**Background**

Builders of small handling machines need a matched pair of flange-mounted AC servo motors: 750 W for a main axis and 30 W for a light auxiliary one. Both turn their load directly and run from existing 200 V drives. It is a middle-priced product; 20,000 pairs are needed a year.

**Goals**

- 750 W motor: 2.39 N m at 3,000 rpm on 4.4 A; peak 7.1 N m on 13.9 A.
- 30 W motor: 0.095 N m at 3,000 rpm on 0.42 A; peak 0.29 N m on 1.3 A.
- Peaks last 3 s. Top speed is 4,500 rpm, briefly.
- Shaft loads, 5 mm from the tip: 392 N radial and 147 N inward; 68 N and 54 N on the small motor. Bearing life under them is 20,000 h at 3,000 rpm.
- Feedback on 5 V: 2,000 pulses a turn on two channels, and an index. At power-up the same three signal pairs report the rotor's pole position.

**Constraints**

- Large mounting: 80 mm square, four M6 on a 90 mm circle, pilot 70 h7 x 3, shaft 16 h6 x 40, 5 mm key.
- Small mounting: 40 mm square, two M4 on a 46 mm circle, pilot 30 h7 x 2.5, shaft 6 h6 x 25, 2 mm key.
- Mounting screws and their straight key come in from behind.
- Behind the mounting face: 160 mm and 80 mm at most, leads excepted. Nothing may leave the flange's square except on one side, by 15 mm at most; within that height the leads may run off any way.
- The pair weighs 4.2 kg at most.
- IP55, except where the shaft passes. Work at 0 to 40 °C, storage at -20 to 60 °C.
- Each motor has a four-core power lead and a screened eight-core signal lead, 300 mm long, with plugs. A tug on a lead must not reach its joints.

---

**What the loads ask**

The shaft loads size the bearings and the torque sizes the iron. On Large, 392 N acts 35 mm ahead of the mounting face. With bearing centres 9 and 105.5 mm behind that face, the front bearing carries 392 × 140.5 / 96.5 = 571 N. On Small it carries 68 × 53 / 29.5 = 122 N.

**A body that lets the mounting screws past**

Large's M6 screws stand 31.8 mm from both centre lines, so an 80 mm square body would bury them. A square body that clears their 10 mm heads is only about 56 mm wide. Its stator would be about 53 mm across, and torque goes with diameter squared times length, so the stack grows from 65 to 134 mm. With 80 mm for the ends, that motor is 214 mm long against 160.

I take a round barrel of 39.6 mm radius with four flat pads 48 mm wide. The screws, at 45 mm radius, have 5.4 mm beside their axes for a 5 mm head radius. Long M4 tie screws run inside the pads. Small has only two mounting screws, so only two corners are cut back, to a radius of 22 mm. They leave 3.8 mm for a 3.5 mm head radius.

The frame is extruded 6063-T6, bored and notched. A die casting 91 mm long with 1° of draft would change by 1.6 mm in radius, which is Large's whole barrel wall. The end brackets are short and full of pockets and bosses, so they are die cast in A380 and turned on their seats. Large's encoder cover is die cast too; Small's is moulded in PBT.

**Twelve teeth, ten poles**

One coil on each tooth keeps the winding ends short. A full-pitch overlapping winding for ten poles needs 30 slots. On Small's 19.4 mm bore that is 2.0 mm for each tooth and opening together, and the opening alone takes 1.4 mm. Four poles would suit twelve slots, but each pole then sends 2.5 times the flux through the yoke. On Large the 3.2 mm yoke becomes 8 mm, at the cost of nearly a third of the slot's depth.

Large has a 76 x 65 mm stack and a 33.6 mm rotor. Rated torque asks 2.39 / (2π × 0.0168² × 0.065) = 21 kPa of shear in the gap. Small, with 35 x 11.5 mm and 18.5 mm, asks 15 kPa. The running gaps over the magnet wrap are 0.7 and 0.35 mm. The bores, 35.4 and 19.4 mm, also let the 35 and 19 mm rear bearings through, so the stator slides over a finished rotor.

Large has 72 turns of 0.63 mm wire on a tooth, Small 300 turns of 0.106 mm. I estimate 0.57 and 0.245 N m an amp when warm. Less drag, that is 2.42 and 0.098 N m at rated current and speed. At 4,500 rpm the back voltage between lines is 0.57 × 471 / √3 = 155 V on Large and 67 V on Small, under the drive's 200 V.

Folded polyester liners and flat wedges close the slots. A circuit board joins the coils in star, and its tab rises through a notch in the frame to take the phase cores.

**Holding iron and magnets through heat**

The warm frame drops over the stack to a shoulder, with 0.09 mm of interference on Large. Aluminium grows faster than steel, so about 108 K of warming uses that up: 0.09 / (76 × 11e-6). A retaining compound then carries the torque. At peak it sees only 7.1 N m over π × 76 × 65 mm² at 38 mm radius, or 0.012 MPa.

The magnets are rings on the shaft's thick middle. The steel core grows with heat and the rings hardly do, so a rigid bond cured cold could burst them. An elastic silicone cured at 130 °C leaves the core room. Glass tape round the rings would hold a cracked piece out of the gap.

**One fixed bearing, one that slides**

The front bearing fixes the shaft axially, close to the load: a 6004 on Large, a 608 on Small. The rear ones, a 6202 and a 626, slide in their seats against wave washers of 60 and 25 N, because housing and shaft grow differently.

Large's 6004 goes in from behind. Three M3 screws from the front draw a steel holding plate against its outer ring. Small has only 4 mm between its 22 mm bearing and the edge of its 30 mm pilot, too little for M3 heads, so a threaded brass ring clamps the bearing.

The 6004 is rated at about 9.4 kN. The preload works against the inward thrust, leaving 87 N, which is too little beside 571 N to count. Life is (9,400 / 571)³ million turns, about 24,800 h at 3,000 rpm.

The shafts are C45. Bending at the shoulder is 392 × 31.5 / 402 = 31 MPa on Large and 55 MPa on Small, before notch effects. Each shoulder stands 0.5 mm proud of the pilot, so a hub pushed home does not rub.

**Finding the pole and the pulse**

Two thousand pulses on two channels are 8,000 steps, or 0.045° each. A magnetic sensor at the shaft's end is shorter but commonly errs by a few tenths of a degree, several steps. I use a glass disc of 1,000 lines with a sensor that doubles them, and pole tracks that are sent for 0.12 s after power-up.

One encoder serves both motors, which doubles the number of each piece. The sensor lies 0.8 mm behind the disc, so a warm housing widens the gap instead of closing it. The hub turns on the shaft for phasing, then a set screw locks it.

**Leads that leave low and to one side**

Leads straight up would need bending room above the 15 mm limit. Both leave 35° off the axis, through moulded PBT hoods. A TPU grommet moulded onto each lead sits between two walls of its hood, which take pull and push, and its flat-footed arch stops twist. Sponge seals the hoods, and feet set its squeeze. An O-ring seals the frame's front joint. At the rear the notch would cut a ring, so liquid gasket fills a 0.15 mm recess there, and the metal round the tie screws still touches.

**Order of assembly and service**

Wind the stack, solder its board, varnish it and shrink the frame on. Glue the magnets, balance the rotor, then magnetise it. Fit both bearings and the front bracket, guide the stator over, and add the sealant, rear bracket and tie screws. Fit and phase the encoder, plug in its lead and close the cover. Solder the phases, screw the earth down and close the hood. The encoder and both leads can be reached later without opening the bearings.

**Check against the brief**

- Rated torque: to be tested. The estimates leave only 1 to 3%. Each phase has two parallel branches, so Small's wire carries 0.21 A, about 24 A/mm², and the winding loses 3 × 0.42² × 21.7 = 11 W even when cold, so its heat run comes first. A stack that falls short or overheats must grow into the free length, 15 mm on Large and 7.5 mm on Small.
- Peak torque: to be tested; I estimate 7.25 and 0.30 N m. The 3 s put 3 × 1.3² × 21.7 × 3 = 330 J into Small's 12 g of copper, some 70 K if none escapes, so how warm it may start must be worked out. Large should keep its peak only to about 3,450 rpm.
- 4,500 rpm: met at no load, 155 V against 200; to be tested under load.
- Shaft loads: met; a notch factor of 3 for a sharp shoulder makes the 55 MPa at most 165, and C45 stands some 250 MPa in reversed bending.
- Bearing life: met for fatigue by calculation, 24,800 h against 20,000 at the worst bearing, Large's front one; 7% more load would use up the margin. The grease's life at running heat is still to be worked out.
- Feedback: to be tested. Sensor pinout and disc pattern must be checked with their maker before boards are ordered.
- Mounting sizes and screw access: met, with 0.3 mm beside the tightest head.
- Length: met, 145 mm of 160, and 72.5 mm of 80 over Small's lead mouth. Height outside the square: met, 11.4 and 9.2 mm of 15.
- Mass: met, 3.7 kg of 4.2 estimated for the pair.
- IP55 and the temperature ranges: to be tested.
- Leads: met, four cores and eight screened, 300 mm, with plugs. Tug: to be tested; the grommet's bond needs a pull test on first samples.
- Cost: not costed; 20,000 pairs a year must be priced before release. The 24 slot liners, if creased hot one fold at a time, are slow work; a machine that creases and inserts them from the reel would cut it.
- There is no temperature sensor in the motors, so overload protection rests on the drive. Whether the existing drives can guard Small's winding is open, and must be asked of the buyer.

design.py (build123d, millimetres) builds the pieces and their assembly, and ends with product, the parts list, where each made piece names the folder of its shop programs. Its other words: bodies: what moves as one, the first standing still; joins: how the copies of a body hold; joints: a tree, each at 0 in the pose drawn; order: each copy with the way it comes from, and how far; show: about six seconds of the product at work; stands: false if it is held, hung or bolted down; mounted: what a wall, door or bench holds; yearly: how many are made in a year; spec: the ratings, loads, sizes and flows of such a product; drives: what moves each axis; harnesses: wires and cables with their ends, holds and runs, cut to length; tolerances: datums, sizes and fits that matter, by piece. Part 1 of 2:

FILE: design.py
"""Two flange-mounted AC servo motors of one family: 750 W on an 80 mm flange and 30 W on a 40 mm flange.

Round pieces are built along z, with z = 0 on the mounting face, +z to the rear, +y up and +x to the far side.
Hoods, outlets, their gaskets and the labels are built lying flat, with +y to the rear and +x to the near side.
"""
import math

from build123d import *


class Large:
    """750 W, 2.39 N m at 3,000 rpm, 4.4 A."""
    name = "Large"
    side, corner, flange = 80, 7, 7.5
    stand = Location((0, 0, side / 2))
    bolt_circle, bolt_hole, bolt_angles = 90, 7, (45, 135, 225, 315)  # 80 mm servo flange, for M6
    pilot, pilot_high = 70, 3  # h7
    barrel, pad = 39.6, 24  # radius of the round body, half width of its four flats
    lug = pad
    front_end, frame_end, rear_end, length = 15, 106, 115, 145
    seam_at, seam_wide, seam_deep = 22.5, 0.5, 0.25
    shaft, reach, collar = 16, 40, 3.5  # h6
    key, key_long, key_deep = 5, 32.5, 3  # DIN 6885; 30 straight, and the round end
    end_tap, end_tap_deep = 4, 8
    recess, recess_floor = 66, 4
    dish, dish_foot, dish_top, dish_hole, sheet = 47.4, 49, -2.4, 21, 0.8
    plate, crown, crown_high = 65, 42, 0.4
    plate_screw_circle, plate_screw_angles = 56.2, (90, 210, 330)
    hood_at, hood_high, hood_flat = 91, 10.4, 13
    hood_screws, hood_ears = ((8, 19), (-13, 8)), (5.6, 1.6)
    hood_exit = (-10.5, 19)
    outlet_at, outlet_high, outlet_foot, outlet_top, outlet_ear = 123, 8, 17, 16.4, 5.6
    outlet_pockets = [(6.2, -4.8, 1.1), (-6.4, -0.3, 0.9)]
    label_at, label_size = 56, (30, 34)
    cover_notch, cover_wall = 137, 2.8
    gasket, gasket_set, gasket_inset = 1, 0.8, 0.2  # rubber under the cover: free, squeezed, behind the outside
    cover_screw, cover_screws = 3, [(x * 36.2, y * 20.4) for x in (1, -1) for y in (1, -1)]
    cover_notches = cover_screws
    cover_stop, cover_stops = 2.8, [(x * 37.2, y * 16) for x in (1, -1) for y in (1, -1)]
    tie, tie_hole, tie_seat, tie_deep = 4, 4.3, 109.5, 7
    ties = [(x * 20.4, y * 36.3) for x in (1, -1) for y in (1, -1)]
    front_bearing, front_bearing_at = (20, 27, 42, 12), 3  # 6004: bore, inner ring, outside, width
    rear_bearing, rear_bearing_at = (15, 21.4, 35, 11), 100  # 6202
    wave, wave_free, preload = (34.6, 29, 0.4, 1.7), 3, 60  # outside, inside, sheet, working height; free height; newtons
    circlip = (19, 1.2, 4, 2.6, 2, 4, 3.6)  # DIN 471: groove, thickness, lug, back, hole, lug width, gap
    nose, nose_at, lip, shim, holding, holding_thick = 45, 0.8, 36, 0.2, 66, 3
    spigot, rear_spigot, pocket, pocket_floor, seat = 3, 2, (21.5, 35.5), 110, 117
    shoulders = (25, 19, 7)  # for the front bearing, the rear bearing and the encoder's hub
    neck, o_ring, sealed = 75, 74, 79.4  # the frame's bore ahead of the stack, its seal, and the recess in its rear face
    rebate = 28  # width over which that recess runs up to the hood's gasket
    stator, shrink_fit, bore, stack_at, sheets = 76, 0.09, 35.4, 26, 130
    tooth, shoe, yoke, opening, tip = 5.5, 19.8, 33.6, 2.4, 0.8
    rotor, magnet, magnets, wrap = 33.6, 3, 2, 0.2
    liner, wedge, coil_at = 0.25, 0.35, 20.2
    wire, turns, lane = 0.63, 72, 1.8  # laid in layers, the wire fills 67% of the room beside the needle's lane; 0.63 ohm a phase
    cap, rim, rim_high, insulator, gate_pocket = 1.2, 1.4, 5, 7, 6
    pin, pin_circle, pin_boss, pin_deep, pin_long = 1, 71.2, 3.2, 3, 7.2
    board, board_hole, tab_at, pad_high, notch, notch_play = 1.6, 46, 3, 5.5, 12.2, 4
    lead, core_size, amps = 5.7, "0.5", 4.4
    phase_tail, earth_tail, encoder_tail = 13, 12, 55  # cores beyond the jackets
    earth_screw, earth_at = 2.5, (6, 11.7)
    earth_spot, earth_sunk, earth_washer = 6, 0.15, (2.7, 5.5, 0.4)  # the lug's bare seat; DIN 6798 A


class Small:
    """30 W, 0.095 N m at 3,000 rpm, 0.42 A."""
    name = "Small"
    side, corner, flange = 40, 3.5, 5
    stand = Location((72, -2, side / 2), (0, 0, 3))
    bolt_circle, bolt_hole, bolt_angles = 46, 4.3, (45, 225)  # 40 mm servo flange, for M4
    pilot, pilot_high = 30, 2.5  # h7
    relief, pad, lug = 22, 11.8, 12.5  # radius of the two round corners; how far the top flat reaches over one, on the frame and behind it
    front_end, frame_end, rear_end, length = 7, 32, 37, 69.5
    shaft, reach, collar = 6, 25, 3  # h6
    key, key_long, key_deep = 2, 15, 1.2  # DIN 6885; 14 straight, and the round end
    end_tap, end_tap_deep, end_sink = 2.5, 5, 3.2
    ring, ring_pitch, ring_hole = 26, 0.5, 11.5
    spanner_circle, spanner_hole, spanner_deep, spanner_angles = 21.8, 1.8, 1.1, (-7, 173)
    hood_at, hood_high, hood_flat = 25, 8.2, 15
    hood_screws, hood_ears = ((12.7, 9.5), (-10.2, 9.9)), (1.6, 1.6)
    hood_bay, hood_exit = 4.4, (-6.3, 19)  # the far screw stands in a bay, clear of the mounting screw's way
    outlet_at, outlet_high, outlet_foot, outlet_top, outlet_ear = 62, 6.8, 24, 19, 3.2
    outlet_pockets = [(7.6, -3.9, 2), (8.4, 0, 1), (-8.2, 0.8, 1.8)]
    label_at, label_size = 15.5, (20, 12)
    cover_notch, cover_wall = 63, 1.5
    outlet_rib, outlet_pilot_deep = (4.4, 8.3), 5.9  # the outlet's screws end blind in two ribs
    gasket, gasket_set, gasket_inset = 1.5, 1, 0  # sponge, which the plastic cover squeezes without warping
    cover_screw, cover_screws = 2, [(-16.6, 16.6), (16.6, -16.6)]
    cover_notches = [(-16.6, 9), (16.6, -9)]
    cover_stop, cover_stops = 1.5, [(-12.8, 18.6), (12.8, -18.6), (-18.6, 7.8), (18.6, -7.8)]
    tie, tie_hole, tie_seat, tie_deep = 2.5, 2.8, 33.5, 4.3
    ties = [(-16.3, 12.1), (16.3, -12.1)]
    front_bearing, front_bearing_at = (8, 12.5, 22, 7), 0  # 608
    rear_bearing, rear_bearing_at = (6, 10.2, 19, 6), 30  # 626
    wave, wave_free, preload = (18.6, 15.3, 0.25, 1), 1.6, 25
    circlip = (7.6, 0.8, 3.2, 1.5, 1.2, 2.4, 1.8)
    lip, ring_relief = 18, 1.1
    spigot, rear_spigot, pocket, pocket_floor, seat = 2, 1.5, (11.5, 15.6), 34.5, 38.5
    shoulders = (10.5, 8.5, 5.8)
    neck, o_ring, sealed = 34.4, 34, 38.6
    rebate = 24
    stator, shrink_fit, bore, stack_at, sheets = 35, 0.06, 19.4, 12.8, 23
    tooth, shoe, yoke, opening, tip = 2.5, 10.8, 15.3, 1.4, 0.55
    rotor, magnet, magnets, wrap = 18.5, 2, 1, 0.1
    liner, wedge, coil_at = 0.125, 0.25, 11.15
    wire, turns, lane = 0.106, 300, 0.7  # 59% fill, 21.7 ohm a phase
    cap, rim, rim_high, insulator, gate_pocket = 0.8, 0.9, 2.6, 3.2, 2
    pin, pin_circle, pin_boss, pin_deep, pin_long = 0.6, 32.5, 2.1, 1.6, 3.6
    board, board_hole, tab_at, pad_high, notch, notch_play = 1, 22.5, 0, 4.8, 14.2, 1.1
    lead, core_size, amps = 4.8, "0.25", 0.42
    phase_tail, earth_tail, encoder_tail = 16, 9.3, 55
    earth_screw, earth_at, earth_tap_deep, hood_tap_deep, tie_well = 2, (6.3, 9.5), 3.7, 4.3, 4.8
    earth_spot, earth_sunk, earth_washer = 5.4, 0.3, (2.2, 4.5, 0.3)


TEETH, POLES = 12, 10
MAGNET_STOP, MAGNET_STOP_LONG, SEAT_EDGE = 1.2, 1.5, 0.15  # the collar on the rotor's core; the broken edge of a narrow shoulder
LAMINATION = 0.5
PIN_ANGLE = 7.5  # start and end pin, to each side of a tooth
DRAFT, CORE_DRAFT, STOCK = 1.2, 3, 0.5  # die castings: degrees outside and inside, machining stock
SLIP, TIGHT = 0.04, 0.006  # on the diameter: spigots, and the k5 bearing seats of the shafts
PIN_PLAY, GATE_SUNK = 0.04, 0.45  # room for adhesive round the terminal pins; depth of the pocket for the insulator's gate
KEY_FIT = 0.025  # keyways are P9
COLLAR, BARRIER = 0.125, 0.25  # films between the winding and the housing
SEAL_WASHER, WAVE_PRESS = 0.5, 0.1  # the second: how far a wave washer stands into each of its seats
LEAD_IN, CLIP_PLAY = 0.4, 0.1
CORD, GLAND = 0.8, 1.1  # the front O-ring, and the chamfer of the frame in which it lies
SEALANT, BORE_LEAD_IN, REBATE_HIGH = 0.15, 0.3, 5.5  # the film in the frame's rear face
SPONGE, SPONGE_SET = 1.5, 1  # under hoods and outlets, where it bridges seams and moulded faces
TAB, TAB_PLAY, NOTCH_CORNER = 11.4, 0.1, 1.5  # the connection board's tab, and its way through collar and frame
PAD_PITCH, PAD_HOLE = 4.3, 1.1
LUG, EARTH_LONG, EARTH_WAY = 0.6, 4, (-1, 0, 0.2)  # the earth lug's thickness, its screw, and the way it is bent up toward its core
HOOD_WIDE, HOOD_LONG, HOOD_BEVEL, HOOD_FALL, HOOD_NOTCH = 21, 22, (4.5, 2.6), 3.4, (5.5, 16)
OUTLET_LONG, OUTLET_SCREWS = 14, ((5.7, 4.2), (-5.7, -4.2))
WALL = 1.4  # of the hoods
TAPPING_PILOT = 1.85  # for a 2.2 screw in glass-filled plastic
EXIT = 35  # degrees off the axis at which the leads leave, to the far side
HOOD_SNOUT, SNOUT_LONG, SNOUT_SLOPE, SHUT_OFF = 6.5, 14, 10, 3  # the last: the lean of a mouth's sides, where the mould's halves shut on each other
OUTLET_SNOUT, OUTLET_ROOM, WIRE_HOLE, WIRE_HOLE_BACK = 10, (6.4, 7.5), 4.5, 1.5
SLEEVE, SLEEVE_LONG, SNOUT_WALL, ENCODER_LEAD = 0.5, 4.8, 0.8, 4
SLEEVE_STOP, SLEEVE_PRESS, LEAD_GRIP = 1.2, 0.1, 0.1  # the wall at each end of a grommet, its squeeze, and how it shrinks onto the jacket
LEAD_TUBE, TUBE_IN = 0.6, 1.2  # the protective tube over a lead, on the diameter, and how far it reaches into the grommet
SEAT_LONG = SLEEVE_LONG + 2 * SLEEVE_STOP
LABEL = 0.1
POWER_PLUG, ENCODER_PLUG, PLUG_PANEL = 7.6, 11, 0.4  # thickness, and the depth of their sunk panels
# The encoder, the same in both motors; heights count from its seat on the rear bracket
ENCODER, ENCODER_SEAT, ENCODER_PILOT, BASE = 34, 33, 12, 2
BASE_SCREW_CIRCLE, BASE_SCREW_ANGLES, BASE_TAP_DEEP = 27, (45, 215), 4.9
POST, POST_CIRCLE, POST_ANGLES, EAR, BOARD = 4.8, 32, (135, 315), 6, 1.6
REST, PEG, PEG_AT, PEG_HOLE, PEG_SLOT = 3, 1.45, 15.1, 1.5, 1.9
TAIL, TAIL_FIT, TAIL_END, WAIST, WAIST_LONG = 4, 0.01, 10, 3.4, 2.6
HUB, HUB_AT, HUB_END, SET_SCREW_AT = 10, 2.5, 10.5, 5.8
DISC, DISC_HOLE, DISC_AT, DISC_THICK, TRACK = 26, 8, 9, 1, 11
SENSOR, OPTICAL_GAP = 0.9, 0.8  # the sensor lies behind the disc, so a warm housing widens the gap, by 0.1 at most
POST_HIGH = DISC_AT + DISC_THICK + OPTICAL_GAP + SENSOR
LAMP, LAMP_LEG, LAMP_PITCH, LAMP_LEGS_AT = 4.7, 0.45, 2.54, 15.4
SOCKET_AT, ENCODER_NETS = 8.4, ("+5V", "GND", "A+", "A-", "B+", "B-", "Z+", "Z-")
# ISO metric screws: pitch, head diameter and height of ISO 7045, and head diameter and key of ISO 4762
PITCH = {2: 0.4, 2.5: 0.45, 3: 0.5, 4: 0.7}
PAN_HEAD = {2: (4, 1.6), 2.2: (4.2, 1.8), 2.5: (5, 2.1), 3: (5.6, 2.4)}
CAP_HEAD = {2: (3.8, 1.5), 2.5: (4.5, 2), 4: (7, 3)}  # diameter, key

for m in (Large, Small):
    m.stack = m.sheets * LAMINATION
    m.stack_end = m.stack_at + m.stack
    m.board_at = m.stack_end + m.insulator
    m.pin_at = m.stack_end + m.rim_high - m.pin_deep
    m.collar_at, m.collar_end = m.stack_end + m.cap, m.pin_at + m.pin_long + 1.2
    m.core = m.rotor - 2 * m.magnet
    m.wave_at = m.rear_bearing_at + m.rear_bearing[3]
    m.bore_floor = m.wave_at + m.wave[3]
    m.cover_at = m.rear_end + m.gasket_set
    m.magnet_long = m.stack / m.magnets
    m.insulator_wide = m.neck - 0.2

UP = (Align.CENTER, Align.CENTER, Align.MIN)
DOWN = (Align.CENTER, Align.CENTER, Align.MAX)
EXIT_WAY = Vector(0, 1).rotate(Axis.Z, EXIT)


# ---------------------------------------------------------------- sketches and tools

def polar(radius, angle):
    return radius * math.cos(math.radians(angle)), radius * math.sin(math.radians(angle))


def on_circle(diameter, angles):
    return [polar(diameter / 2, a) for a in angles]


def lean(depth, degrees=CORE_DRAFT):
    return depth * math.tan(math.radians(degrees))


def level(z):
    return Plane.XY.offset(z)


def profile(*points, plane=Plane.XZ):
    """A closed outline; on the usual plane its points are (radius, z), to be revolved. A third figure rounds that corner."""
    with BuildSketch(plane) as sketch:
        with BuildLine():
            Polyline(*[p[:2] for p in points], close=True)
        make_face()
        for x, y, radius in (p for p in points if len(p) == 3):
            fillet(sketch.vertices().sort_by_distance((x, y))[0], radius)
    return sketch.sketch


def turned(*points):
    with BuildPart() as body:
        revolve(profile(*points), Axis.Z)
    return body.part


def tapped(size, deep):
    """A blind tapped hole along -z, with the tap drill's run-on and point."""
    drill, floor = (size - PITCH[size]) / 2, deep + 1.6 * PITCH[size]
    return turned((0, 1), (size / 2, 1), (size / 2, -deep), (drill, -deep), (drill, -floor), (0, -floor - 0.6 * drill))


def on_top(m, x, y):
    """A place on the top flat, given as for a hood, in the coordinates of the round pieces."""
    return Plane((-x, m.side / 2, y), x_dir=(-1, 0, 0), z_dir=(0, 1, 0)).location


def on_cover(m):
    """The outlet's seat on the drafted top of the cover."""
    return on_top(m, 0, m.cover_at) * Rot(-DRAFT, 0, 0) * Pos(0, m.outlet_at - m.cover_at)


def body_section(m, z=0, inset=0, pad=None):
    """The outline that brackets, frame and cover share: relieved wherever a mounting screw must pass."""
    half, pad = m.side / 2 - inset, (pad or m.pad) - inset
    with BuildSketch(level(z)) as sketch:
        if m is Large:
            Circle(m.barrel - inset)
            Rectangle(2 * pad, 2 * half)
            Rectangle(2 * half, 2 * pad)
            fillet([v for v in sketch.vertices() if math.hypot(v.X, v.Y) < m.barrel + 0.1], 5 + inset)
            fillet([v for v in sketch.vertices() if math.hypot(v.X, v.Y) > math.hypot(half, pad) - 0.1], 2)
        else:
            Rectangle(2 * half, 2 * half)
            fillet([v for v in sketch.vertices() if v.X * v.Y < 0], m.corner - inset)
            fillet([v for v in sketch.vertices() if abs(v.X + v.Y) > 2 * half - 0.1], m.relief - inset)
            with Locations((pad, half)):
                Rectangle(half, half, align=Align.MAX)
            fillet([v for v in sketch.vertices() if abs(v.X - pad) < 0.01 and v.Y > 0], 1.2)
    return sketch.sketch


def flange_section(m, z):
    with BuildSketch(level(z)) as sketch:
        RectangleRounded(m.side, m.side, m.corner)
    return sketch.sketch


def drafted(sketch, high, degrees=DRAFT):
    with BuildPart() as body:
        extrude(sketch, high, taper=degrees)
    return body.part


# ---------------------------------------------------------------- housing

def front_casting(m):
    """The front bracket as it leaves the die, parted on the mounting face."""
    pilot, spigot, bore = m.pilot / 2 + STOCK, m.neck / 2 + STOCK, m.front_bearing[2] / 2 - STOCK
    front, back, lip = -m.pilot_high - STOCK, m.front_end + m.spigot + STOCK, m.lip / 2 - STOCK
    with BuildPart() as casting:
        add(drafted(flange_section(m, -STOCK), m.flange + STOCK))
        add(drafted(body_section(m, -STOCK), m.front_end + 2 * STOCK))
        add(turned((0, front), (pilot, front), (pilot + 0.2, 0), (0, 0)))
        add(turned((0, m.front_end), (spigot + 0.2, m.front_end), (spigot, back), (0, back)))
        if m is Large:
            recess, floor, nose, web = m.recess / 2, m.recess_floor, m.nose / 2, m.recess_floor + 4
            ledge, hub, face = m.front_bearing_at - m.shim + STOCK, bore + 4.5, m.front_end + STOCK
            add(turned((0, front), (recess, front), (recess - 0.4, floor, 1), (nose + 0.5, floor, 0.8), (nose, m.nose_at, 0.5), (lip, m.nose_at),
                       (lip - 0.3, ledge), (bore - 0.6, ledge, 1), (bore, face), (hub, face), (hub + 0.5, web, 1.5),
                       (m.pocket[1] - 0.5, web, 1), (m.pocket[1], back), (0, back)), mode=Mode.SUBTRACT)
            with Locations(*[(x, y, web) for x, y in on_circle(m.plate_screw_circle, m.plate_screw_angles)]):
                Cone(4.2, 3.7, face - web, align=UP)  # bosses under the holding plate
            with Locations(*[(x, y, face) for x, y in m.ties + m.cover_screws]):
                Cone(1.2, 1.6, 12, align=DOWN, mode=Mode.SUBTRACT)  # the thick corners are cored
        else:
            ledge = m.front_bearing_at + m.front_bearing[3] - STOCK
            add(turned((0, front), (bore + 0.2, front), (bore - 0.35, ledge, 0.8), (lip - 0.2, ledge), (lip, back), (0, back)), mode=Mode.SUBTRACT)
    return casting.part


def make_front_bracket(m):
    pilot, spigot, bore, lip, c = m.pilot / 2, (m.neck - SLIP) / 2, m.front_bearing[2] / 2, m.lip / 2, LEAD_IN
    front, back, far = -m.pilot_high, m.front_end + m.spigot, m.side
    with BuildPart() as bracket:
        add(front_casting(m))
        add(turned((0, front), (pilot - c, front), (pilot, front + c), (pilot, 0), (far, 0), (far, m.front_end), (spigot, m.front_end),
                   (spigot, back - c), (spigot - c, back), (0, back)), mode=Mode.INTERSECT)
        if m is Large:
            ledge, hub = m.front_bearing_at - m.shim, m.holding / 2 + 0.5
            add(turned((0, front), (lip, front), (lip, ledge), (bore, ledge), (bore, m.front_end - c), (bore + c, m.front_end),
                       (hub, m.front_end), (hub, back), (0, back)), mode=Mode.SUBTRACT)
            with Locations(*on_circle(m.plate_screw_circle, m.plate_screw_angles)):
                Hole(3.4 / 2)
        else:
            ledge, thread, relief = m.front_bearing_at + m.front_bearing[3], m.ring / 2, m.ring / 2 + 0.1
            add(turned((0, front), (thread, front), (thread, 0), (relief, 0), (relief, m.ring_relief), (bore + c, m.ring_relief), (bore, m.ring_relief + c),
                       (bore, ledge), (lip, ledge), (lip, back), (0, back)), mode=Mode.SUBTRACT)
        with Locations(*[Pos(x, y) * Rot(180, 0, 0) for x, y in on_circle(m.bolt_circle, m.bolt_angles)]):
            CounterSinkHole(m.bolt_hole / 2, 0.57 * m.bolt_hole, counter_sink_angle=90)
        with Locations(*[(x, y, m.front_end) for x, y in m.ties]):
            add(tapped(m.tie, m.tie_deep), mode=Mode.SUBTRACT)
    return bracket.part


def earth_seat(m):
    """The floor of the spot face under the earth lug; like all cut seats it is masked for painting"""
    return on_top(m, m.earth_at[0], m.hood_at + m.earth_at[1]) * Pos(0, 0, -m.earth_sunk)


def frame_bore(m):
    """(radius, z) from the rear: the sealant's recess, the stack's seat, and the shoulder that it stops on"""
    bore, floor, c = m.stator / 2, m.frame_end - SEALANT, BORE_LEAD_IN
    return [(m.sealed / 2, m.frame_end + c), (m.sealed / 2, floor), (bore + c, floor), (bore, floor - c), (bore, m.stack_at), (m.neck / 2, m.stack_at)]


def tab_notch(m):
    with BuildSketch(Plane(on_top(m, -m.tab_at, m.frame_end))) as notch:
        RectangleRounded(m.notch, 2 * (m.frame_end - m.board_at + m.notch_play), NOTCH_CORNER)
    return notch.sketch


def hood_rebate(m):
    """Carries the sealant up both sides of the notch, and on under the hood's gasket"""
    with BuildSketch(Plane(on_top(m, 0, m.frame_end - SEALANT + NOTCH_CORNER))) as rebate:
        SlotCenterToCenter(m.rebate, 2 * NOTCH_CORNER)
    return rebate.sketch


def make_frame(m):
    neck, start, end = m.neck / 2, m.front_end, m.frame_end
    with BuildPart() as frame:
        extrude(body_section(m, start), end - start)
        if m is Large:
            with Locations((0, 0, m.seam_at)):
                Box(2 * m.side, 2 * m.side, m.seam_wide, align=UP, mode=Mode.SUBTRACT)
            extrude(body_section(m, m.seam_at, m.seam_deep), m.seam_wide)
        add(turned((0, end + 1), *frame_bore(m), (neck, start + GLAND), (neck + GLAND, start), (0, start)), mode=Mode.SUBTRACT)
        with Locations(*[(x, y, end) for x, y in m.ties]):
            Hole(m.tie_hole / 2)
        extrude(tab_notch(m), -6, mode=Mode.SUBTRACT)
        extrude(hood_rebate(m), -REBATE_HIGH, mode=Mode.SUBTRACT)
        if m is Large:
            with Locations(on_top(m, m.hood_screws[1][0], m.hood_at + m.hood_screws[1][1])):
                Cylinder(2 / 2, 7, align=DOWN, mode=Mode.SUBTRACT)
            with Locations(earth_seat(m)):
                Cylinder(m.earth_spot / 2, 1, align=UP, mode=Mode.SUBTRACT)
                Cylinder(m.earth_screw / 2, 7, align=DOWN, mode=Mode.SUBTRACT)
    return frame.part


def make_sealant(m):
    """Liquid gasket in the frame's rear face: it runs round the bore, along the notch and under the hood.
    Round the tie screws the joint bears metal on metal, which squares the rear bracket and carries the earth"""
    floor = level(m.frame_end - SEALANT)
    with BuildPart() as film:
        with BuildSketch(floor):
            Circle(m.sealed / 2)
        extrude(amount=SEALANT)
        extrude(hood_rebate(m), -REBATE_HIGH)
        with BuildSketch(floor):
            add(body_section(m))
            Circle(m.stator / 2 + BORE_LEAD_IN, mode=Mode.SUBTRACT)
            with Locations(*m.ties):
                Circle(m.tie_hole / 2, mode=Mode.SUBTRACT)
        extrude(amount=SEALANT, mode=Mode.INTERSECT)
        extrude(tab_notch(m), -6, mode=Mode.SUBTRACT)
    return film.part


def rear_casting(m):
    """The rear bracket as it leaves the die, parted on the face that meets the frame."""
    spigot, bore, pilot = m.stator / 2 + STOCK, m.rear_bearing[2] / 2 - STOCK, ENCODER_PILOT / 2 - STOCK
    front, hub, floor, back = m.frame_end - m.rear_spigot - STOCK, m.rear_bearing_at - 2 * STOCK, m.bore_floor - STOCK, m.seat + STOCK
    inner, outer = m.pocket
    with BuildPart() as casting:
        add(drafted(body_section(m, m.frame_end - STOCK, pad=m.lug), m.rear_end - m.frame_end + 2 * STOCK))
        add(turned((0, hub), (inner - 0.2, hub), (inner - 0.2, front), (spigot, front), (spigot + 0.2, m.frame_end), (0, m.frame_end)))
        add(turned((0, m.rear_end), (ENCODER_SEAT / 2 + STOCK + 0.2, m.rear_end), (ENCODER_SEAT / 2 + STOCK, back), (0, back)))
        add(turned((0, hub - 1), (inner - 0.6, hub - 1), (inner, m.pocket_floor, 1), (outer - 0.5, m.pocket_floor, 1),
                   (outer, front), (outer, hub - 2), (0, hub - 2)), mode=Mode.SUBTRACT)
        add(turned((0, hub), (bore, hub), (bore - lean(floor - hub), floor, 1), (pilot - 0.3, floor), (pilot, back), (0, back)), mode=Mode.SUBTRACT)
        if m is Large:
            add(corner_notches(m.ties, m.tie_seat, 3.7, 6), mode=Mode.SUBTRACT)
    return casting.part


def corner_notches(points, floor, radius, high):
    """Rooms for screw heads, open to the corner and to the rear."""
    top = radius + lean(high, 2)
    with BuildPart() as notches:
        for x, y in points:
            with BuildSketch(Plane((x + math.copysign(6, x), y + math.copysign(6, y), floor + high), z_dir=(0, 0, -1))):
                RectangleRounded(12 + 2 * top, 12 + 2 * top, top)
            extrude(amount=high, taper=2)
    return notches.part


def make_rear_bracket(m):
    spigot, bore, pilot, c = (m.stator - SLIP) / 2, m.rear_bearing[2] / 2, ENCODER_PILOT / 2, LEAD_IN
    front, hub, far, step = m.frame_end - m.rear_spigot, m.rear_bearing_at - STOCK, m.side, sum(m.pocket) / 2
    with BuildPart() as bracket:
        add(rear_casting(m))
        add(turned((bore + c, hub), (step, hub), (step, front), (spigot - c, front), (spigot, front + c), (spigot, m.frame_end), (far, m.frame_end),
                   (far, m.rear_end), (ENCODER_SEAT / 2, m.rear_end), (ENCODER_SEAT / 2, m.seat), (pilot + c, m.seat), (pilot, m.seat - c),
                   (pilot, m.bore_floor), (bore, m.bore_floor), (bore, hub + c)), mode=Mode.INTERSECT)
        with Locations(*[(x, y, m.rear_end) for x, y in m.ties]):
            if m is Large:
                Hole(m.tie_hole / 2)
            else:
                CounterBoreHole(m.tie_hole / 2, m.tie_well / 2, m.rear_end - m.tie_seat)
        with Locations(*[(x, y, m.rear_end) for x, y in m.cover_screws]):
            Hole(m.cover_screw / 2)
        with Locations(*[(x, y, m.seat) for x, y in on_circle(BASE_SCREW_CIRCLE, BASE_SCREW_ANGLES)]):
            add(tapped(2, BASE_TAP_DEEP), mode=Mode.SUBTRACT)
        if m is Large:
            with Locations(on_top(m, m.hood_screws[0][0], m.hood_at + m.hood_screws[0][1])):
                Cylinder(2 / 2, 8, align=DOWN, mode=Mode.SUBTRACT)
        else:
            with Locations(*[on_top(m, x, m.hood_at + y) for x, y in m.hood_screws]):
                add(tapped(2, m.hood_tap_deep), mode=Mode.SUBTRACT)
            with Locations(earth_seat(m)):
                Cylinder(m.earth_spot / 2, 1, align=UP, mode=Mode.SUBTRACT)
                add(tapped(m.earth_screw, m.earth_tap_deep), mode=Mode.SUBTRACT)
    return bracket.part


def cover_room(m, z):
    """The inside of the cover at its rim."""
    with BuildSketch(level(z)) as sketch:
        add(body_section(m, inset=m.cover_wall, pad=m.lug))
        if m is Large:
            Rectangle(m.side, m.side - 8, mode=Mode.INTERSECT)  # top and bottom are thick enough to tap
            bosses = [(m.ties, 5.2), (m.cover_screws, 3.8)]
            for points, radius in bosses:
                with Locations(*[(x + math.copysign(3, x), y + math.copysign(3, y)) for x, y in points]):
                    RectangleRounded(6 + 2 * radius, 6 + 2 * radius, radius, mode=Mode.SUBTRACT)
            offset(amount=-1.8)
            offset(amount=1.8)
    return sketch.sketch


def cover_core(m):
    """All that is hollow in the cover."""
    end = m.length - m.cover_wall
    with BuildPart() as room:
        add(drafted(cover_room(m, m.cover_at), end - m.cover_at, 1.8 if m is Large else DRAFT))
        if m is Small:
            add(corner_notches(m.cover_notches, m.cover_notch - 2, 2.2 + m.cover_wall, 10), mode=Mode.SUBTRACT)
            with BuildSketch(Plane((0, m.side / 2, end), z_dir=(0, 0, -1))):
                with Locations(*[(x, 0) for x, _ in OUTLET_SCREWS]):
                    RectangleRounded(m.outlet_rib[0], 2 * m.outlet_rib[1], 1.8)
            extrude(amount=end - m.outlet_at + OUTLET_LONG / 2, taper=DRAFT, mode=Mode.SUBTRACT)
        with Locations(*[(x, y, m.cover_at) for x, y in m.cover_stops]):
            Cone(m.cover_stop, m.cover_stop + lean(end - m.cover_at, 2 if m is Large else DRAFT), end - m.cover_at, align=UP, mode=Mode.SUBTRACT)
        hole, long = (m.cover_screw + 0.3) / 2, m.cover_notch - m.cover_at
        with Locations(*[(x, y, m.cover_at) for x, y in m.cover_screws]):
            Cone(hole + lean(long, 0.8), hole, long, align=UP)
    return room.part


def outlet_holes(m):
    """The wire hole and the two screw holes under the outlet: place and diameter."""
    return [(on_cover(m) * Pos(EXIT_WAY * -WIRE_HOLE_BACK), WIRE_HOLE)] + [(on_cover(m) * Pos(x, y), 2 if m is Large else TAPPING_PILOT) for x, y in OUTLET_SCREWS]


def cover_blank(m):
    with BuildPart() as cover:
        add(drafted(body_section(m, m.cover_at, pad=m.lug), m.length - m.cover_at))
        fillet(cover.edges().group_by(Axis.Z)[-1], 0.8 if m is Large else 0.4)
        add(corner_notches(m.cover_notches, m.cover_notch, PAN_HEAD[m.cover_screw][0] / 2 + 0.25, 10), mode=Mode.SUBTRACT)
        add(cover_core(m), mode=Mode.SUBTRACT)
        with BuildSketch(level(m.rear_end)):  # feet that set the gasket's squeeze
            with Locations(*m.cover_stops):
                Circle(m.cover_stop)
            add(cover_room(m, 0), mode=Mode.INTERSECT)
        extrude(amount=m.gasket_set)
    return cover.part


def make_cover(m):
    with BuildPart() as cover:
        add(cover_blank(m))
        for place, diameter in outlet_holes(m):
            with Locations(place):
                Cylinder(diameter / 2, 2 * m.outlet_pilot_deep if diameter == TAPPING_PILOT else 12, mode=Mode.SUBTRACT)
    return cover.part


def make_cover_gasket(m):
    with BuildPart() as gasket:
        extrude(body_section(m, inset=m.gasket_inset, pad=m.lug), m.gasket)
        extrude(cover_room(m, 0), m.gasket, mode=Mode.SUBTRACT)
        with Locations(*m.cover_screws):
            Hole((m.cover_screw + 0.3) / 2)
    return gasket.part


def front_plate_shell(m=Large):
    """The dished plate as drawn, before it is pierced."""
    t, lip, edge = m.sheet, m.plate / 2, 0.3 - m.pilot_high
    crown, shoulder = m.crown / 2, m.dish_top + m.crown_high
    top, foot, floor = m.dish / 2, m.dish_foot / 2, m.recess_floor
    return turned((0, m.dish_top), (crown - 0.3, m.dish_top), (crown + 0.2, shoulder), (top, shoulder, 3 * t), (foot, floor - t, t), (lip - t, floor - t, 0.7), (lip - t, edge),
                  (lip, edge), (lip, floor, 0.7 + t), (foot - 0.7, floor, 2 * t), (top - 0.7, shoulder + t, 2 * t), (crown - 0.1, shoulder + t),
                  (crown - 0.6, m.dish_top + t), (0, m.dish_top + t))


def make_front_plate(m=Large):
    with BuildPart() as plate:
        add(front_plate_shell())
        Hole(m.dish_hole / 2)
        with Locations(*on_circle(m.plate_screw_circle, m.plate_screw_angles)):
            Hole(3.4 / 2)
    return plate.part


def make_holding_plate(m=Large):
    """Clamps the front bearing's outer ring from inside"""
    with BuildPart() as plate:
        Cylinder(m.holding / 2, m.holding_thick, align=UP)
        Hole(m.lip / 2)
        with Locations(*on_circle(m.plate_screw_circle, m.plate_screw_angles)):
            Hole(3 / 2)
    return plate.part


def make_lock_ring(m=Small):
    """Screws into the pilot and clamps the front bearing's outer ring."""
    r, hole, front = m.ring / 2, m.ring_hole / 2, -m.pilot_high
    with BuildPart() as ring:
        add(turned((hole, front), (r - 0.3, front), (r, front + 0.3), (r, -0.3), (r - 0.3, 0), (m.lip / 2, 0), (m.lip / 2, -m.ring_relief), (hole, -m.ring_relief)))
        with Locations(*[(x, y, front) for x, y in on_circle(m.spanner_circle, m.spanner_angles)]):
            Hole(m.spanner_hole / 2, m.spanner_deep)
    return ring.part


# ---------------------------------------------------------------- lead outlets

def lead_height(lead):
    return lead / 2 + SLEEVE + SNOUT_WALL


def lead_plane(through, along, lead):
    """Square to a lead, so far along it from a point of the plan."""
    return Plane(Vector(*through, lead_height(lead)) + EXIT_WAY * along, x_dir=Vector(0, 0, 1).cross(EXIT_WAY), z_dir=EXIT_WAY)


def hood_mouth(m):
    return lead_plane(m.hood_exit, HOOD_SNOUT, m.lead).location


def outlet_mouth():
    return lead_plane((0, 0), OUTLET_SNOUT, ENCODER_LEAD).location


def arch_section(lead, radius, slope=SNOUT_SLOPE, z=0):
    """An arch round a lead, on a flat foot."""
    high, (x, y) = lead_height(lead), polar(radius, slope)
    half = x + lean(high + y, slope)
    with BuildSketch(level(z)) as sketch:
        with BuildLine():
            ThreePointArc((x, y), (0, radius), (-x, y))
            Polyline((-x, y), (-half, -high), (half, -high), (x, y))
        make_face()
    return sketch.sketch


def arch(lead, radius, start, end, slope=SNOUT_SLOPE):
    """That arch between two depths behind a mouth, with draft on both ends"""
    high = lead_height(lead)
    fall = lean(3 * high, DRAFT)
    with BuildPart() as body:
        extrude(arch_section(lead, radius, slope, -end), end - start)
        extrude(profile((-high, -end), (2 * high, fall - end), (2 * high, -fall - start), (-high, -start), plane=Plane.YZ), 2 * high, both=True, mode=Mode.INTERSECT)
    return body.part


def lead_seat(lead):
    """Open below, it drops over a grommet: its two walls take pull and push, and its flanks take twist"""
    with BuildPart() as seat:
        add(arch(lead, lead / 2 + SLEEVE, SLEEVE_STOP, SLEEVE_STOP + SLEEVE_LONG))
        add(arch(lead, lead / 2 + 0.05, -3, SEAT_LONG + 1, SHUT_OFF))
    return seat.part


def hood_plan(inset):
    half, (notch_x, notch_y) = HOOD_WIDE / 2 - inset, HOOD_NOTCH
    with BuildSketch() as plan:
        Polygon((-half, inset), (half, inset), (half, notch_y - inset), (notch_x - inset, notch_y - inset), (notch_x - inset, HOOD_LONG - inset),
                (-half, HOOD_LONG - inset), align=None)
        fillet(plan.vertices(), 0.6 if inset else 1.3)
    return plan.sketch


def hood_form(m, inset=0):
    """The hood's outside, or the room in it: a bevelled roof that falls to the rear."""
    half, top, (wide, drop) = HOOD_WIDE / 2, m.hood_high - inset, HOOD_BEVEL
    ridge = half - wide - inset / 4
    with BuildPart() as form:
        add(drafted(hood_plan(inset), top))
        extrude(profile((-ridge - 2 * wide, 0), (ridge + 2 * wide, 0), (ridge + 2 * wide, top - 2 * drop), (ridge, top), (-ridge, top),
                        (-ridge - 2 * wide, top - 2 * drop)), HOOD_LONG, both=True, mode=Mode.INTERSECT)
        extrude(profile((0, 0), (HOOD_LONG, 0), (HOOD_LONG, top - HOOD_FALL), (m.hood_flat, top), (0, top), plane=Plane.YZ), HOOD_WIDE, both=True, mode=Mode.INTERSECT)
        if inset:
            split(bisect_by=Plane(Vector(*m.hood_exit) - EXIT_WAY * 2, z_dir=EXIT_WAY + Vector(0, 0, lean(1))), keep=Keep.BOTTOM)
        else:
            fillet([e for e in form.edges() if e.center().Z > top - 0.1 or e.bounding_box().min.Z > 1], 0.6)
        if m is Small:
            (x, y), radius = m.hood_screws[1], m.hood_bay / 2 + inset + lean(top, DRAFT)
            with BuildSketch(Plane((x - half, y, top), x_dir=(1, 0, 0), z_dir=(0, 0, -1))):
                SlotCenterToCenter(HOOD_WIDE, 2 * radius)
            extrude(amount=top, taper=DRAFT, mode=Mode.SUBTRACT)
    return form.part


def hood_room(m):
    with BuildPart() as room:
        add(hood_mouth(m) * arch(m.lead, m.lead / 2 + SLEEVE, SEAT_LONG, SNOUT_LONG - 1, 2))
        add(hood_form(m, WALL))
    return room.part


def hood_ear(x, y):
    with BuildSketch() as ear:
        with Locations((x - math.copysign(2, x), y - 0.5)):
            RectangleRounded(8.8, 6.4, 2)
    return ear.sketch


def hood_shell(m):
    form = hood_form(m)
    with BuildPart() as hood:
        add(form)
        add(hood_mouth(m) * arch(m.lead, lead_height(m.lead), 0, SNOUT_LONG))
        for (x, y), high in zip(m.hood_screws, m.hood_ears):
            add(drafted(hood_ear(x, y), high))
            with BuildSketch():  # the ear stands on the body, and so sets the gasket's squeeze
                add(hood_ear(x, y))
                add(sealing_face(form), mode=Mode.SUBTRACT)
            extrude(amount=-SPONGE_SET)
            with Locations((x, y, high)):
                Cylinder(2.3 / 2, high + SPONGE_SET, align=DOWN, mode=Mode.SUBTRACT)
        add(hood_room(m), mode=Mode.SUBTRACT)
    return hood.part


def make_hood(m):
    with BuildPart() as hood:
        add(hood_shell(m))
        add(hood_mouth(m) * lead_seat(m.lead), mode=Mode.SUBTRACT)
    return hood.part


def outlet_room(m):
    with BuildPart() as room:
        with BuildSketch():
            with Locations(EXIT_WAY * (OUTLET_SNOUT - SEAT_LONG - OUTLET_ROOM[1] / 2)):
                RectangleRounded(*OUTLET_ROOM, 0.7, rotation=EXIT)
        extrude(amount=m.outlet_high - 1, taper=DRAFT)
        for x, y, radius in m.outlet_pockets:
            with Locations((x, y)):
                Cone(radius, 0.75 * radius, m.outlet_high - 2.2, align=UP)
    return room.part


def outlet_shell(m):
    with BuildPart() as outlet:
        with BuildSketch():
            RectangleRounded(m.outlet_foot, OUTLET_LONG, 1.3)
        with BuildSketch(level(m.outlet_high)):
            RectangleRounded(m.outlet_top, OUTLET_LONG - 0.4, 1.3)
        loft(ruled=True)
        fillet(outlet.edges().group_by(Axis.Z)[-1], 0.5)
        add(outlet_mouth() * arch(ENCODER_LEAD, lead_height(ENCODER_LEAD), 0, OUTLET_SNOUT))
        add(corner_notches(OUTLET_SCREWS, m.outlet_ear, 2.2, m.outlet_high), mode=Mode.SUBTRACT)
        with BuildSketch():  # feet that set the gasket's squeeze
            with Locations(*[(x + math.copysign(6, x), y + math.copysign(6, y)) for x, y in OUTLET_SCREWS]):
                RectangleRounded(16, 16, 2)
            RectangleRounded(m.outlet_foot, OUTLET_LONG, 1.3, mode=Mode.INTERSECT)
        extrude(amount=-SPONGE_SET)
        add(outlet_room(m), mode=Mode.SUBTRACT)
        with Locations(*OUTLET_SCREWS):
            Cone(2.5 / 2, 2.3 / 2, m.outlet_ear, align=UP, mode=Mode.SUBTRACT)
            Cylinder(2.5 / 2, SPONGE_SET, align=DOWN, mode=Mode.SUBTRACT)
    return outlet.part


def make_outlet(m):
    with BuildPart() as outlet:
        add(outlet_shell(m))
        add(outlet_mouth() * lead_seat(ENCODER_LEAD), mode=Mode.SUBTRACT)
    return outlet.part


def lead_end(lead):
    """The lead where its grommet sits: the tube ends, and the bare jacket goes on."""
    tube, jacket, step = (lead - LEAD_GRIP) / 2, (lead - LEAD_TUBE - LEAD_GRIP) / 2, SLEEVE_LONG / 2 - TUBE_IN
    return turned((0, -25), (jacket, -25), (jacket, step), (tube, step), (tube, 25), (0, 25))


def make_grommet(lead):
    """Moulded onto the lead's jacket, it anchors and seals it; its foot stands on the gasket"""
    with BuildPart() as grommet:
        extrude(arch_section(lead, lead / 2 + SLEEVE + SLEEVE_PRESS), SLEEVE_LONG / 2, both=True, taper=1)
        add(lead_end(lead), mode=Mode.SUBTRACT)
    return grommet.part


def sealing_face(piece):
    return piece.faces().filter_by(Plane.XY).filter_by_position(Axis.Z, -0.01, 0.01).sort_by(SortBy.AREA)[-1]


def make_foot_gasket(piece, thick):
    """A flat seal with the outline of a hood's or an outlet's rim."""
    rim = sealing_face(piece)
    with BuildPart() as gasket:
        extrude(Face(rim.outer_wire(), [rim.inner_wires().sort_by(SortBy.LENGTH)[-1]]), thick, dir=(0, 0, 1))
    return gasket.part


def make_label(m):
    with BuildPart() as label:
        with BuildSketch():
            RectangleRounded(*m.label_size, 1)
        extrude(amount=LABEL)
    return label.part


# ---------------------------------------------------------------- rotor

def shaft_steps(m):
    """Diameter and rear end of each step, from the tip on. The thick middle is the rotor's core; the steps beside it are the balancing planes."""
    return [(m.shaft, -m.collar), (m.front_bearing[0] + TIGHT, m.front_bearing_at + m.front_bearing[3]), (m.shoulders[0], m.stack_at - MAGNET_STOP_LONG),
            (m.core + MAGNET_STOP, m.stack_at), (m.core - 0.1, m.stack_end), (m.shoulders[1], m.rear_bearing_at), (m.rear_bearing[0] + TIGHT, m.wave_at + 0.5),
            (m.shoulders[2], m.seat + HUB_AT), (TAIL - TAIL_FIT, m.seat + TAIL_END)]


def shaft_outline(m):
    """(radius, z) from the tip to the tail, with a chamfer on each outer corner."""
    steps, c = shaft_steps(m), LEAD_IN
    points = [(m.shaft / 2 - c, -m.reach), (m.shaft / 2, c - m.reach)]
    for (d, z), (after, _) in zip(steps, steps[1:] + [(0, 0)]):
        rise, c = (after - d) / 2, SEAT_EDGE if z in (m.stack_at, m.seat + HUB_AT) else LEAD_IN
        if abs(rise) < 1.5 * c:
            points += [(d / 2, z + min(rise, 0)), (after / 2, z + max(rise, 0))]
        elif rise > 0:
            points += [(d / 2, z), (after / 2 - c, z), (after / 2, z + c)]
        else:
            points += [(d / 2, z - c), (d / 2 - c, z), (after / 2, z)]
    return points[:-1]


def make_shaft(m):
    groove, clip = m.circlip[:2]
    with BuildPart() as shaft:
        add(turned((0, -m.reach), *shaft_outline(m), (0, m.seat + TAIL_END)))
        with Locations((0, 0, m.front_bearing_at - clip - CLIP_PLAY / 2)):
            add(make_tube(groove, m.core, clip + CLIP_PLAY), mode=Mode.SUBTRACT)
        with BuildSketch(Plane((0, m.shaft / 2 - m.key_deep, -m.reach), x_dir=(0, 0, 1), z_dir=(0, 1, 0))):
            SlotOverall(2 * m.key_long, m.key - KEY_FIT)
        extrude(amount=m.key, mode=Mode.SUBTRACT)
        with Locations((0, 0, m.seat + SET_SCREW_AT - WAIST_LONG / 2)):
            add(make_tube(WAIST, m.core, WAIST_LONG), mode=Mode.SUBTRACT)  # the hub's set screw bites here at any angle
        with Locations(Pos(0, 0, -m.reach) * Rot(180, 0, 0)):
            add(tapped(m.end_tap, m.end_tap_deep), mode=Mode.SUBTRACT)
            if m is Small:
                Cone(0, m.end_sink / 2, m.end_sink / 2, align=DOWN, mode=Mode.SUBTRACT)
    return shaft.part


def make_key(m):
    with BuildPart() as key:
        with BuildSketch(Plane.ZX):
            SlotOverall(2 * m.key_long, m.key)
        extrude(amount=m.key)
        split(bisect_by=Plane.XY)
    return key.part


def make_magnet(m):
    """A ring, bonded unmagnetised against the core's collar; the balanced rotor gets its poles in one fixture, keyed by the keyway"""
    return make_tube(m.core, m.rotor, m.magnet_long)


def make_tube(inside, outside, long):
    with BuildPart() as tube:
        Cylinder(outside / 2, long, align=UP)
        Hole(inside / 2)
    return tube.part


# ---------------------------------------------------------------- stator

def tooth_angles():
    return [90 + k * 360 / TEETH for k in range(TEETH)]


def pin_angles():
    """End pin, then start pin, of each tooth."""
    return [a + side * PIN_ANGLE for a in tooth_angles() for side in (-1, 1)]


def in_slot(x, y):
    """A point beside a tooth, in the frame of the slot that lies along +x."""
    point = Vector(x, y).rotate(Axis.Z, -180 / TEETH)
    return point.X, point.Y


def slot_outline(m):
    side = [(m.bore / 2 - 1, -m.opening / 2), (m.bore / 2 + m.tip, -m.opening / 2), in_slot(m.shoe, m.tooth / 2), in_slot(m.yoke, m.tooth / 2)]
    return side + [(m.yoke / math.cos(math.pi / TEETH), 0)] + [(x, -y) for x, y in reversed(side)]


def stator_section(m, outside, bore):
    with BuildSketch() as sketch:
        Circle(outside / 2)
        Circle(bore / 2, mode=Mode.SUBTRACT)
        with PolarLocations(0, TEETH, 180 / TEETH):
            Polygon(*slot_outline(m), align=None, mode=Mode.SUBTRACT)
    return sketch.sketch


def make_lamination(m):
    with BuildPart() as lamination:
        extrude(stator_section(m, m.stator + m.shrink_fit, m.bore), LAMINATION)
    return lamination.part


def make_insulator(m):
    """Caps the teeth, fences the coil ends in, and carries the terminal pins and the connection board."""
    rim = m.yoke / math.cos(math.pi / TEETH) + 0.1
    with BuildPart() as insulator:
        extrude(stator_section(m, m.insulator_wide, m.bore + 0.2), m.cap)
        add(turned((rim, m.cap), (rim + m.rim, m.cap), (rim + m.rim - 0.07, m.rim_high), (rim + 0.07, m.rim_high)))
        with BuildSketch(level(m.cap)):
            with PolarLocations((m.bore / 2 + m.shoe + 0.1) / 2, TEETH):
                Rectangle(m.shoe - m.bore / 2 - 0.2, m.tooth - 0.1)
            with PolarLocations(rim + m.rim / 2, TEETH):
                Rectangle(m.rim + 0.3, m.tooth / 2)
        extrude(amount=m.insulator - m.cap, taper=1)
        with Locations(*[(x, y, m.rim_high) for x, y in on_circle(m.pin_circle, pin_angles())]):
            Cone(m.pin_boss / 2, m.pin_boss / 2 - 0.07, m.rim_high - m.cap, align=DOWN)
            Cylinder((m.pin + PIN_PLAY) / 2, m.pin_deep, align=DOWN, mode=Mode.SUBTRACT)
        extrude(stator_section(m, m.insulator_wide, m.bore), m.insulator, mode=Mode.INTERSECT)
        with Locations((0, GATE_SUNK - m.gate_pocket - m.insulator_wide / 2)):
            Cone(m.gate_pocket, m.gate_pocket + lean(m.insulator, 1), m.insulator, align=UP, mode=Mode.SUBTRACT)
    return insulator.part


def liner_line(m, depth=0):
    """All round a slot, so far off the iron; both lips stand out past the shoes to the needle's lane."""
    corners = [Vector(p) for p in slot_outline(m)[1:-1]]
    for tip, root in ((0, 1), (-1, -2)):
        lip = corners[tip] - corners[root]
        corners[tip] += lip * ((m.opening - m.lane - m.liner) / 2 / abs(lip.Y))
    inward = [Vector(0, 0, 1).cross(b - a).normalized() for a, b in zip(corners, corners[1:])]
    return [p + (a + b) * (depth / (1 + a.dot(b))) for p, a, b in zip(corners, inward[:1] + inward, inward + inward[-1:])]


def make_slot_liner(m):
    outer, inner = liner_line(m, 0), liner_line(m, m.liner)
    with BuildPart() as liner:
        with BuildSketch():
            with BuildLine():
                FilletPolyline(*outer, radius=2 * m.liner)
                FilletPolyline(*inner, radius=m.liner)
                Line(outer[0], inner[0])
                Line(outer[-1], inner[-1])
            make_face()
        extrude(amount=m.stack / 2 + m.cap, both=True)
    return liner.part


def wedge_at(m):
    """The wedge's face toward the bore, along the middle of its slot."""
    return in_slot(m.coil_at, m.tooth / 2 + m.liner)[0] - m.wedge


def make_slot_wedge(m):
    """Slid in between the liner's lips and the coils, it shuts the slot."""
    with BuildPart() as wedge:
        Box(round(2 * liner_line(m, m.liner)[-2].Y - m.liner, 1), m.stack + 2 * m.cap, m.wedge, align=UP)
    return wedge.part


def make_coil(m):
    """The turns round one tooth as one body, with the start and the end wrapped round their pins"""
    core, long = m.tooth + 2 * m.liner, m.stack + 2 * m.cap
    with BuildPart() as coil:
        for x in (m.coil_at, m.yoke - 2 * m.liner):
            build = x * math.tan(math.pi / TEETH) - m.lane / 2 - core / 2
            with BuildSketch(Plane.YZ.offset(x)):
                with Locations((0, m.stack / 2)):
                    RectangleRounded(core + 2 * build, long + 2 * build, build)
        loft(ruled=True)
        with Locations((0, 0, m.stack / 2)):
            Box(m.stator, core, long, mode=Mode.SUBTRACT)
        with BuildSketch(level(m.stack + m.rim_high)):
            with Locations(*on_circle(m.pin_circle, (-PIN_ANGLE, PIN_ANGLE))):
                Rectangle(m.pin_circle / 2 - m.yoke + 1, max(m.wire, 0.2), align=(Align.MAX, Align.CENTER))
                Circle(m.pin / 2 + max(m.wire, 0.2))
                Circle(m.pin / 2, mode=Mode.SUBTRACT)
        extrude(amount=max(m.wire, 0.2))
    return coil.part


def lead_pads(m):
    return [(m.tab_at + k * PAD_PITCH, m.side / 2 + m.pad_high) for k in (-1, 0, 1)]


def make_connection_board(m):
    """Joins the coils in star; its tab rises into the hood and takes the three phase cores."""
    with BuildPart() as board:
        with BuildSketch() as sketch:
            Circle(m.stator / 2 - 2 * COLLAR)
            with Locations((m.tab_at, 0)):
                Rectangle(TAB, m.side / 2 + m.pad_high + 2, align=(Align.CENTER, Align.MIN))
            fillet(sketch.vertices().filter_by(lambda v: v.Y > 1), 0.5)
            Circle(m.board_hole / 2, mode=Mode.SUBTRACT)
        extrude(amount=m.board)
        with Locations(*on_circle(m.pin_circle, pin_angles())):
            Hole(m.pin / 2 + 0.1)
        with Locations(*lead_pads(m)):
            Hole(PAD_HOLE / 2)
    return board.part


def collar_steps(m):
    """The angles between which each step is open, and its rear end: the collar hugs the board's tab, and in the small motor closes ahead of it."""
    near, far = (math.degrees(math.acos((m.tab_at + side * (TAB / 2 + TAB_PLAY)) / (m.stator / 2 - COLLAR))) for side in (-1, 1))
    return [(89.5, 90.5, m.board_at - TAB_PLAY)] * (m is Small) + [(far, near, m.collar_end)]


def make_insulating_collar(m):
    """Lines the frame round the terminal pins and the connection board, and overhangs the notch's bare edges."""
    r, start = m.stator / 2, m.collar_at
    with BuildPart() as collar:
        for first, last, end in collar_steps(m):
            revolve(profile((r - COLLAR, start), (r, start), (r, end), (r - COLLAR, end), plane=Plane.XZ.rotated((0, 0, last))), Axis.Z, 360 + first - last)
    return collar.part


def make_insulating_washer(m=Small):
    """Between the coil ends and the front bracket."""
    return make_tube(m.bore, m.neck - 0.3, BARRIER)


def make_pin(m):
    with BuildPart() as pin:
        Cylinder(m.pin / 2, m.pin_long, align=UP)
    return pin.part

# ---------------------------------------------------------------- encoder

def encoder_plan():
    """The outline of base and board: round, with an ear at each post."""
    with BuildSketch() as plan:
        Circle(ENCODER / 2)
        with Locations(*on_circle(POST_CIRCLE, POST_ANGLES)):
            Circle(EAR / 2)
        fillet([v for v in plan.vertices() if abs(math.hypot(v.X, v.Y) - ENCODER / 2) < 0.01 and abs(v.Y) > 1], 1)
    return plan.sketch


def make_encoder_base():
    """Its pilot centres it on the rear bracket, and two pegs set the board's sensor over the track."""
    tower, pilot, posts = DISC_AT - 1 - BASE, (ENCODER_PILOT - 0.06) / 2, on_circle(POST_CIRCLE, POST_ANGLES)
    with BuildPart() as base:
        add(drafted(encoder_plan(), BASE))
        add(turned((0, -1.4), (pilot - 0.3, -1.4), (pilot, -1.1), (pilot, 0), (0, 0)))
        add(turned((0, -1.4), (4, -1.4), (4.1, BASE), (0, BASE)), mode=Mode.SUBTRACT)
        with Locations(*[(x, y, POST_HIGH) for x, y in posts]):
            Cone(POST / 2 + 0.15, POST / 2, POST_HIGH - BASE, align=DOWN)
            Cone(TAPPING_PILOT / 2 - 0.03, TAPPING_PILOT / 2 + 0.03, 6, align=DOWN, mode=Mode.SUBTRACT)
        with Locations((PEG_AT, 0, POST_HIGH), (-PEG_AT, 0, POST_HIGH)):
            Cone(REST / 2 + 0.15, REST / 2, POST_HIGH - BASE, align=DOWN)
            add(turned((0, 0), (PEG / 2, 0), (PEG / 2, BOARD - 0.3), (PEG / 2 - 0.3, BOARD), (0, BOARD)))
        with Locations((0, -TRACK, BASE)):
            Cone(LAMP / 2 + 1.5, LAMP / 2 + 1.4, tower, align=UP)
            Cone(LAMP / 2 + 0.03, LAMP / 2 + 0.1, tower, align=UP, mode=Mode.SUBTRACT)
        extrude(profile((-1.7, BASE), (1.7, BASE), (1.8, DISC_AT), (-1.8, DISC_AT), plane=Plane.XZ.offset(TRACK)), 5, dir=(0, -1, 0), mode=Mode.SUBTRACT)
        with Locations(*on_circle(BASE_SCREW_CIRCLE, BASE_SCREW_ANGLES)):
            Hole(2.4 / 2)
    return base.part


def make_encoder_hub():
    """Stops on the shaft's last shoulder. The play on its spigot lets the disc be centred optically on the bore, to 0.01, before the bond is cured."""
    bore, spigot, c = TAIL / 2, DISC_HOLE / 2 - 0.05, 0.3
    with BuildPart() as hub:
        add(turned((bore + c, HUB_AT), (HUB / 2 - c, HUB_AT), (HUB / 2, HUB_AT + c), (HUB / 2, DISC_AT), (spigot, DISC_AT), (spigot, HUB_END - c),
                   (spigot - c, HUB_END), (bore, HUB_END), (bore, HUB_AT + c)))
        with Locations(Pos(0, 0, SET_SCREW_AT) * Rot(-90, 0, 0)):
            Cylinder(2 / 2, HUB, align=UP, mode=Mode.SUBTRACT)
    return hub.part


def make_encoder_board():
    with BuildPart() as board:
        with BuildSketch():
            add(encoder_plan())
            with Locations((-PEG_AT, 0)):
                SlotOverall(PEG_SLOT, PEG_HOLE, mode=Mode.SUBTRACT)
        extrude(amount=BOARD)
        with Locations((PEG_AT, 0)):
            Hole(PEG_HOLE / 2)
        with Locations(*on_circle(POST_CIRCLE, POST_ANGLES)):
            Hole(2.4 / 2)
        with Locations((LAMP_PITCH / 2, -LAMP_LEGS_AT), (-LAMP_PITCH / 2, -LAMP_LEGS_AT)):
            Hole(0.8 / 2)
    return board.part


def make_lamp():
    """A lensed can whose two legs pass round the disc to the board."""
    with BuildPart() as lamp:
        with Locations((0, -TRACK, BASE + LAMP_LEG)):
            Cylinder(LAMP / 2, 5.4, align=UP)
        fillet(lamp.edges().sort_by(Axis.Z)[-1], 1.8)
        for x in (-LAMP_PITCH / 2, LAMP_PITCH / 2):
            with Locations((x, -LAMP_LEGS_AT, BASE)):
                Box(LAMP_LEG, LAMP_LEGS_AT - TRACK, LAMP_LEG, align=(Align.CENTER, Align.MIN, Align.MIN))
                Box(LAMP_LEG, LAMP_LEG, POST_HIGH + BOARD + 1 - BASE, align=UP)
    return lamp.part


# ---------------------------------------------------------------- standard parts

def ball_track(bore, outside):
    """Radius of a deep groove bearing's ball circle, and of its balls."""
    return (bore + outside) / 4, 0.145 * (outside - bore)


def make_inner_ring(bore, inner, outside, wide):
    track, ball = ball_track(bore, outside)
    with BuildPart() as ring:
        add(make_tube(bore, inner, wide))
        chamfer(ring.edges().filter_by(GeomType.CIRCLE).group_by(SortBy.RADIUS)[0], 0.3)
        with Locations((0, 0, wide / 2)):
            Torus(track, ball + 0.02, mode=Mode.SUBTRACT)
    return ring.part


def make_outer_ring(bore, inner, outside, wide):
    """With its two seals, and the caged balls as one ring"""
    (track, ball), r, lip = ball_track(bore, outside), outside / 2, inner / 2 + 0.15
    land = 2 * track - inner / 2
    with BuildPart() as ring:
        add(turned((land, 0), (r - 0.3, 0), (r, 0.3), (r, wide - 0.3), (r - 0.3, wide), (land, wide), (land, wide - 0.3), (lip, wide - 0.3), (lip, wide - 0.8),
                   (land, wide - 0.8), (land, 0.8), (lip, 0.8), (lip, 0.3), (land, 0.3)))
        with Locations((0, 0, wide / 2)):
            Torus(track, ball)
    return ring.part


def make_wave_washer(outside, inside, sheet, high):
    turns, wave = [math.radians(10 * i) for i in range(36)], (high - sheet) / 2 + WAVE_PRESS
    edges = [Edge.make_spline([(d / 2 * math.cos(a), d / 2 * math.sin(a), wave - WAVE_PRESS + wave * math.cos(3 * a)) for a in turns], periodic=True) for d in (inside, outside)]
    with BuildPart() as washer:
        extrude(Face.make_surface_from_curves(*edges), amount=sheet, dir=(0, 0, 1))
    return washer.part


def make_circlip(groove, thick, lug, back, hole, wide, gap):
    inner, across = groove / 2, gap / 2 + wide / 2
    down = math.sqrt((inner + lug - hole) ** 2 - across ** 2)
    with BuildPart() as ring:
        with BuildSketch():
            with Locations((0, 0.2 * back)):
                Circle(inner + 0.8 * back)
            with Locations((-across, -0.6 * inner), (across, -0.6 * inner)):
                Rectangle(wide, inner + lug, align=(Align.CENTER, Align.MAX))
            Circle(inner + lug, mode=Mode.INTERSECT)
            Circle(inner, mode=Mode.SUBTRACT)
            Rectangle(gap, inner + 2 * lug, align=(Align.CENTER, Align.MAX), mode=Mode.SUBTRACT)
            with Locations((-across, -down), (across, -down)):
                Circle(hole / 2, mode=Mode.SUBTRACT)
        extrude(amount=thick)
    return ring.part


def make_o_ring(m):
    with BuildPart() as ring:
        Torus((m.neck - 0.2 + CORD) / 2, CORD / 2)
    return ring.part
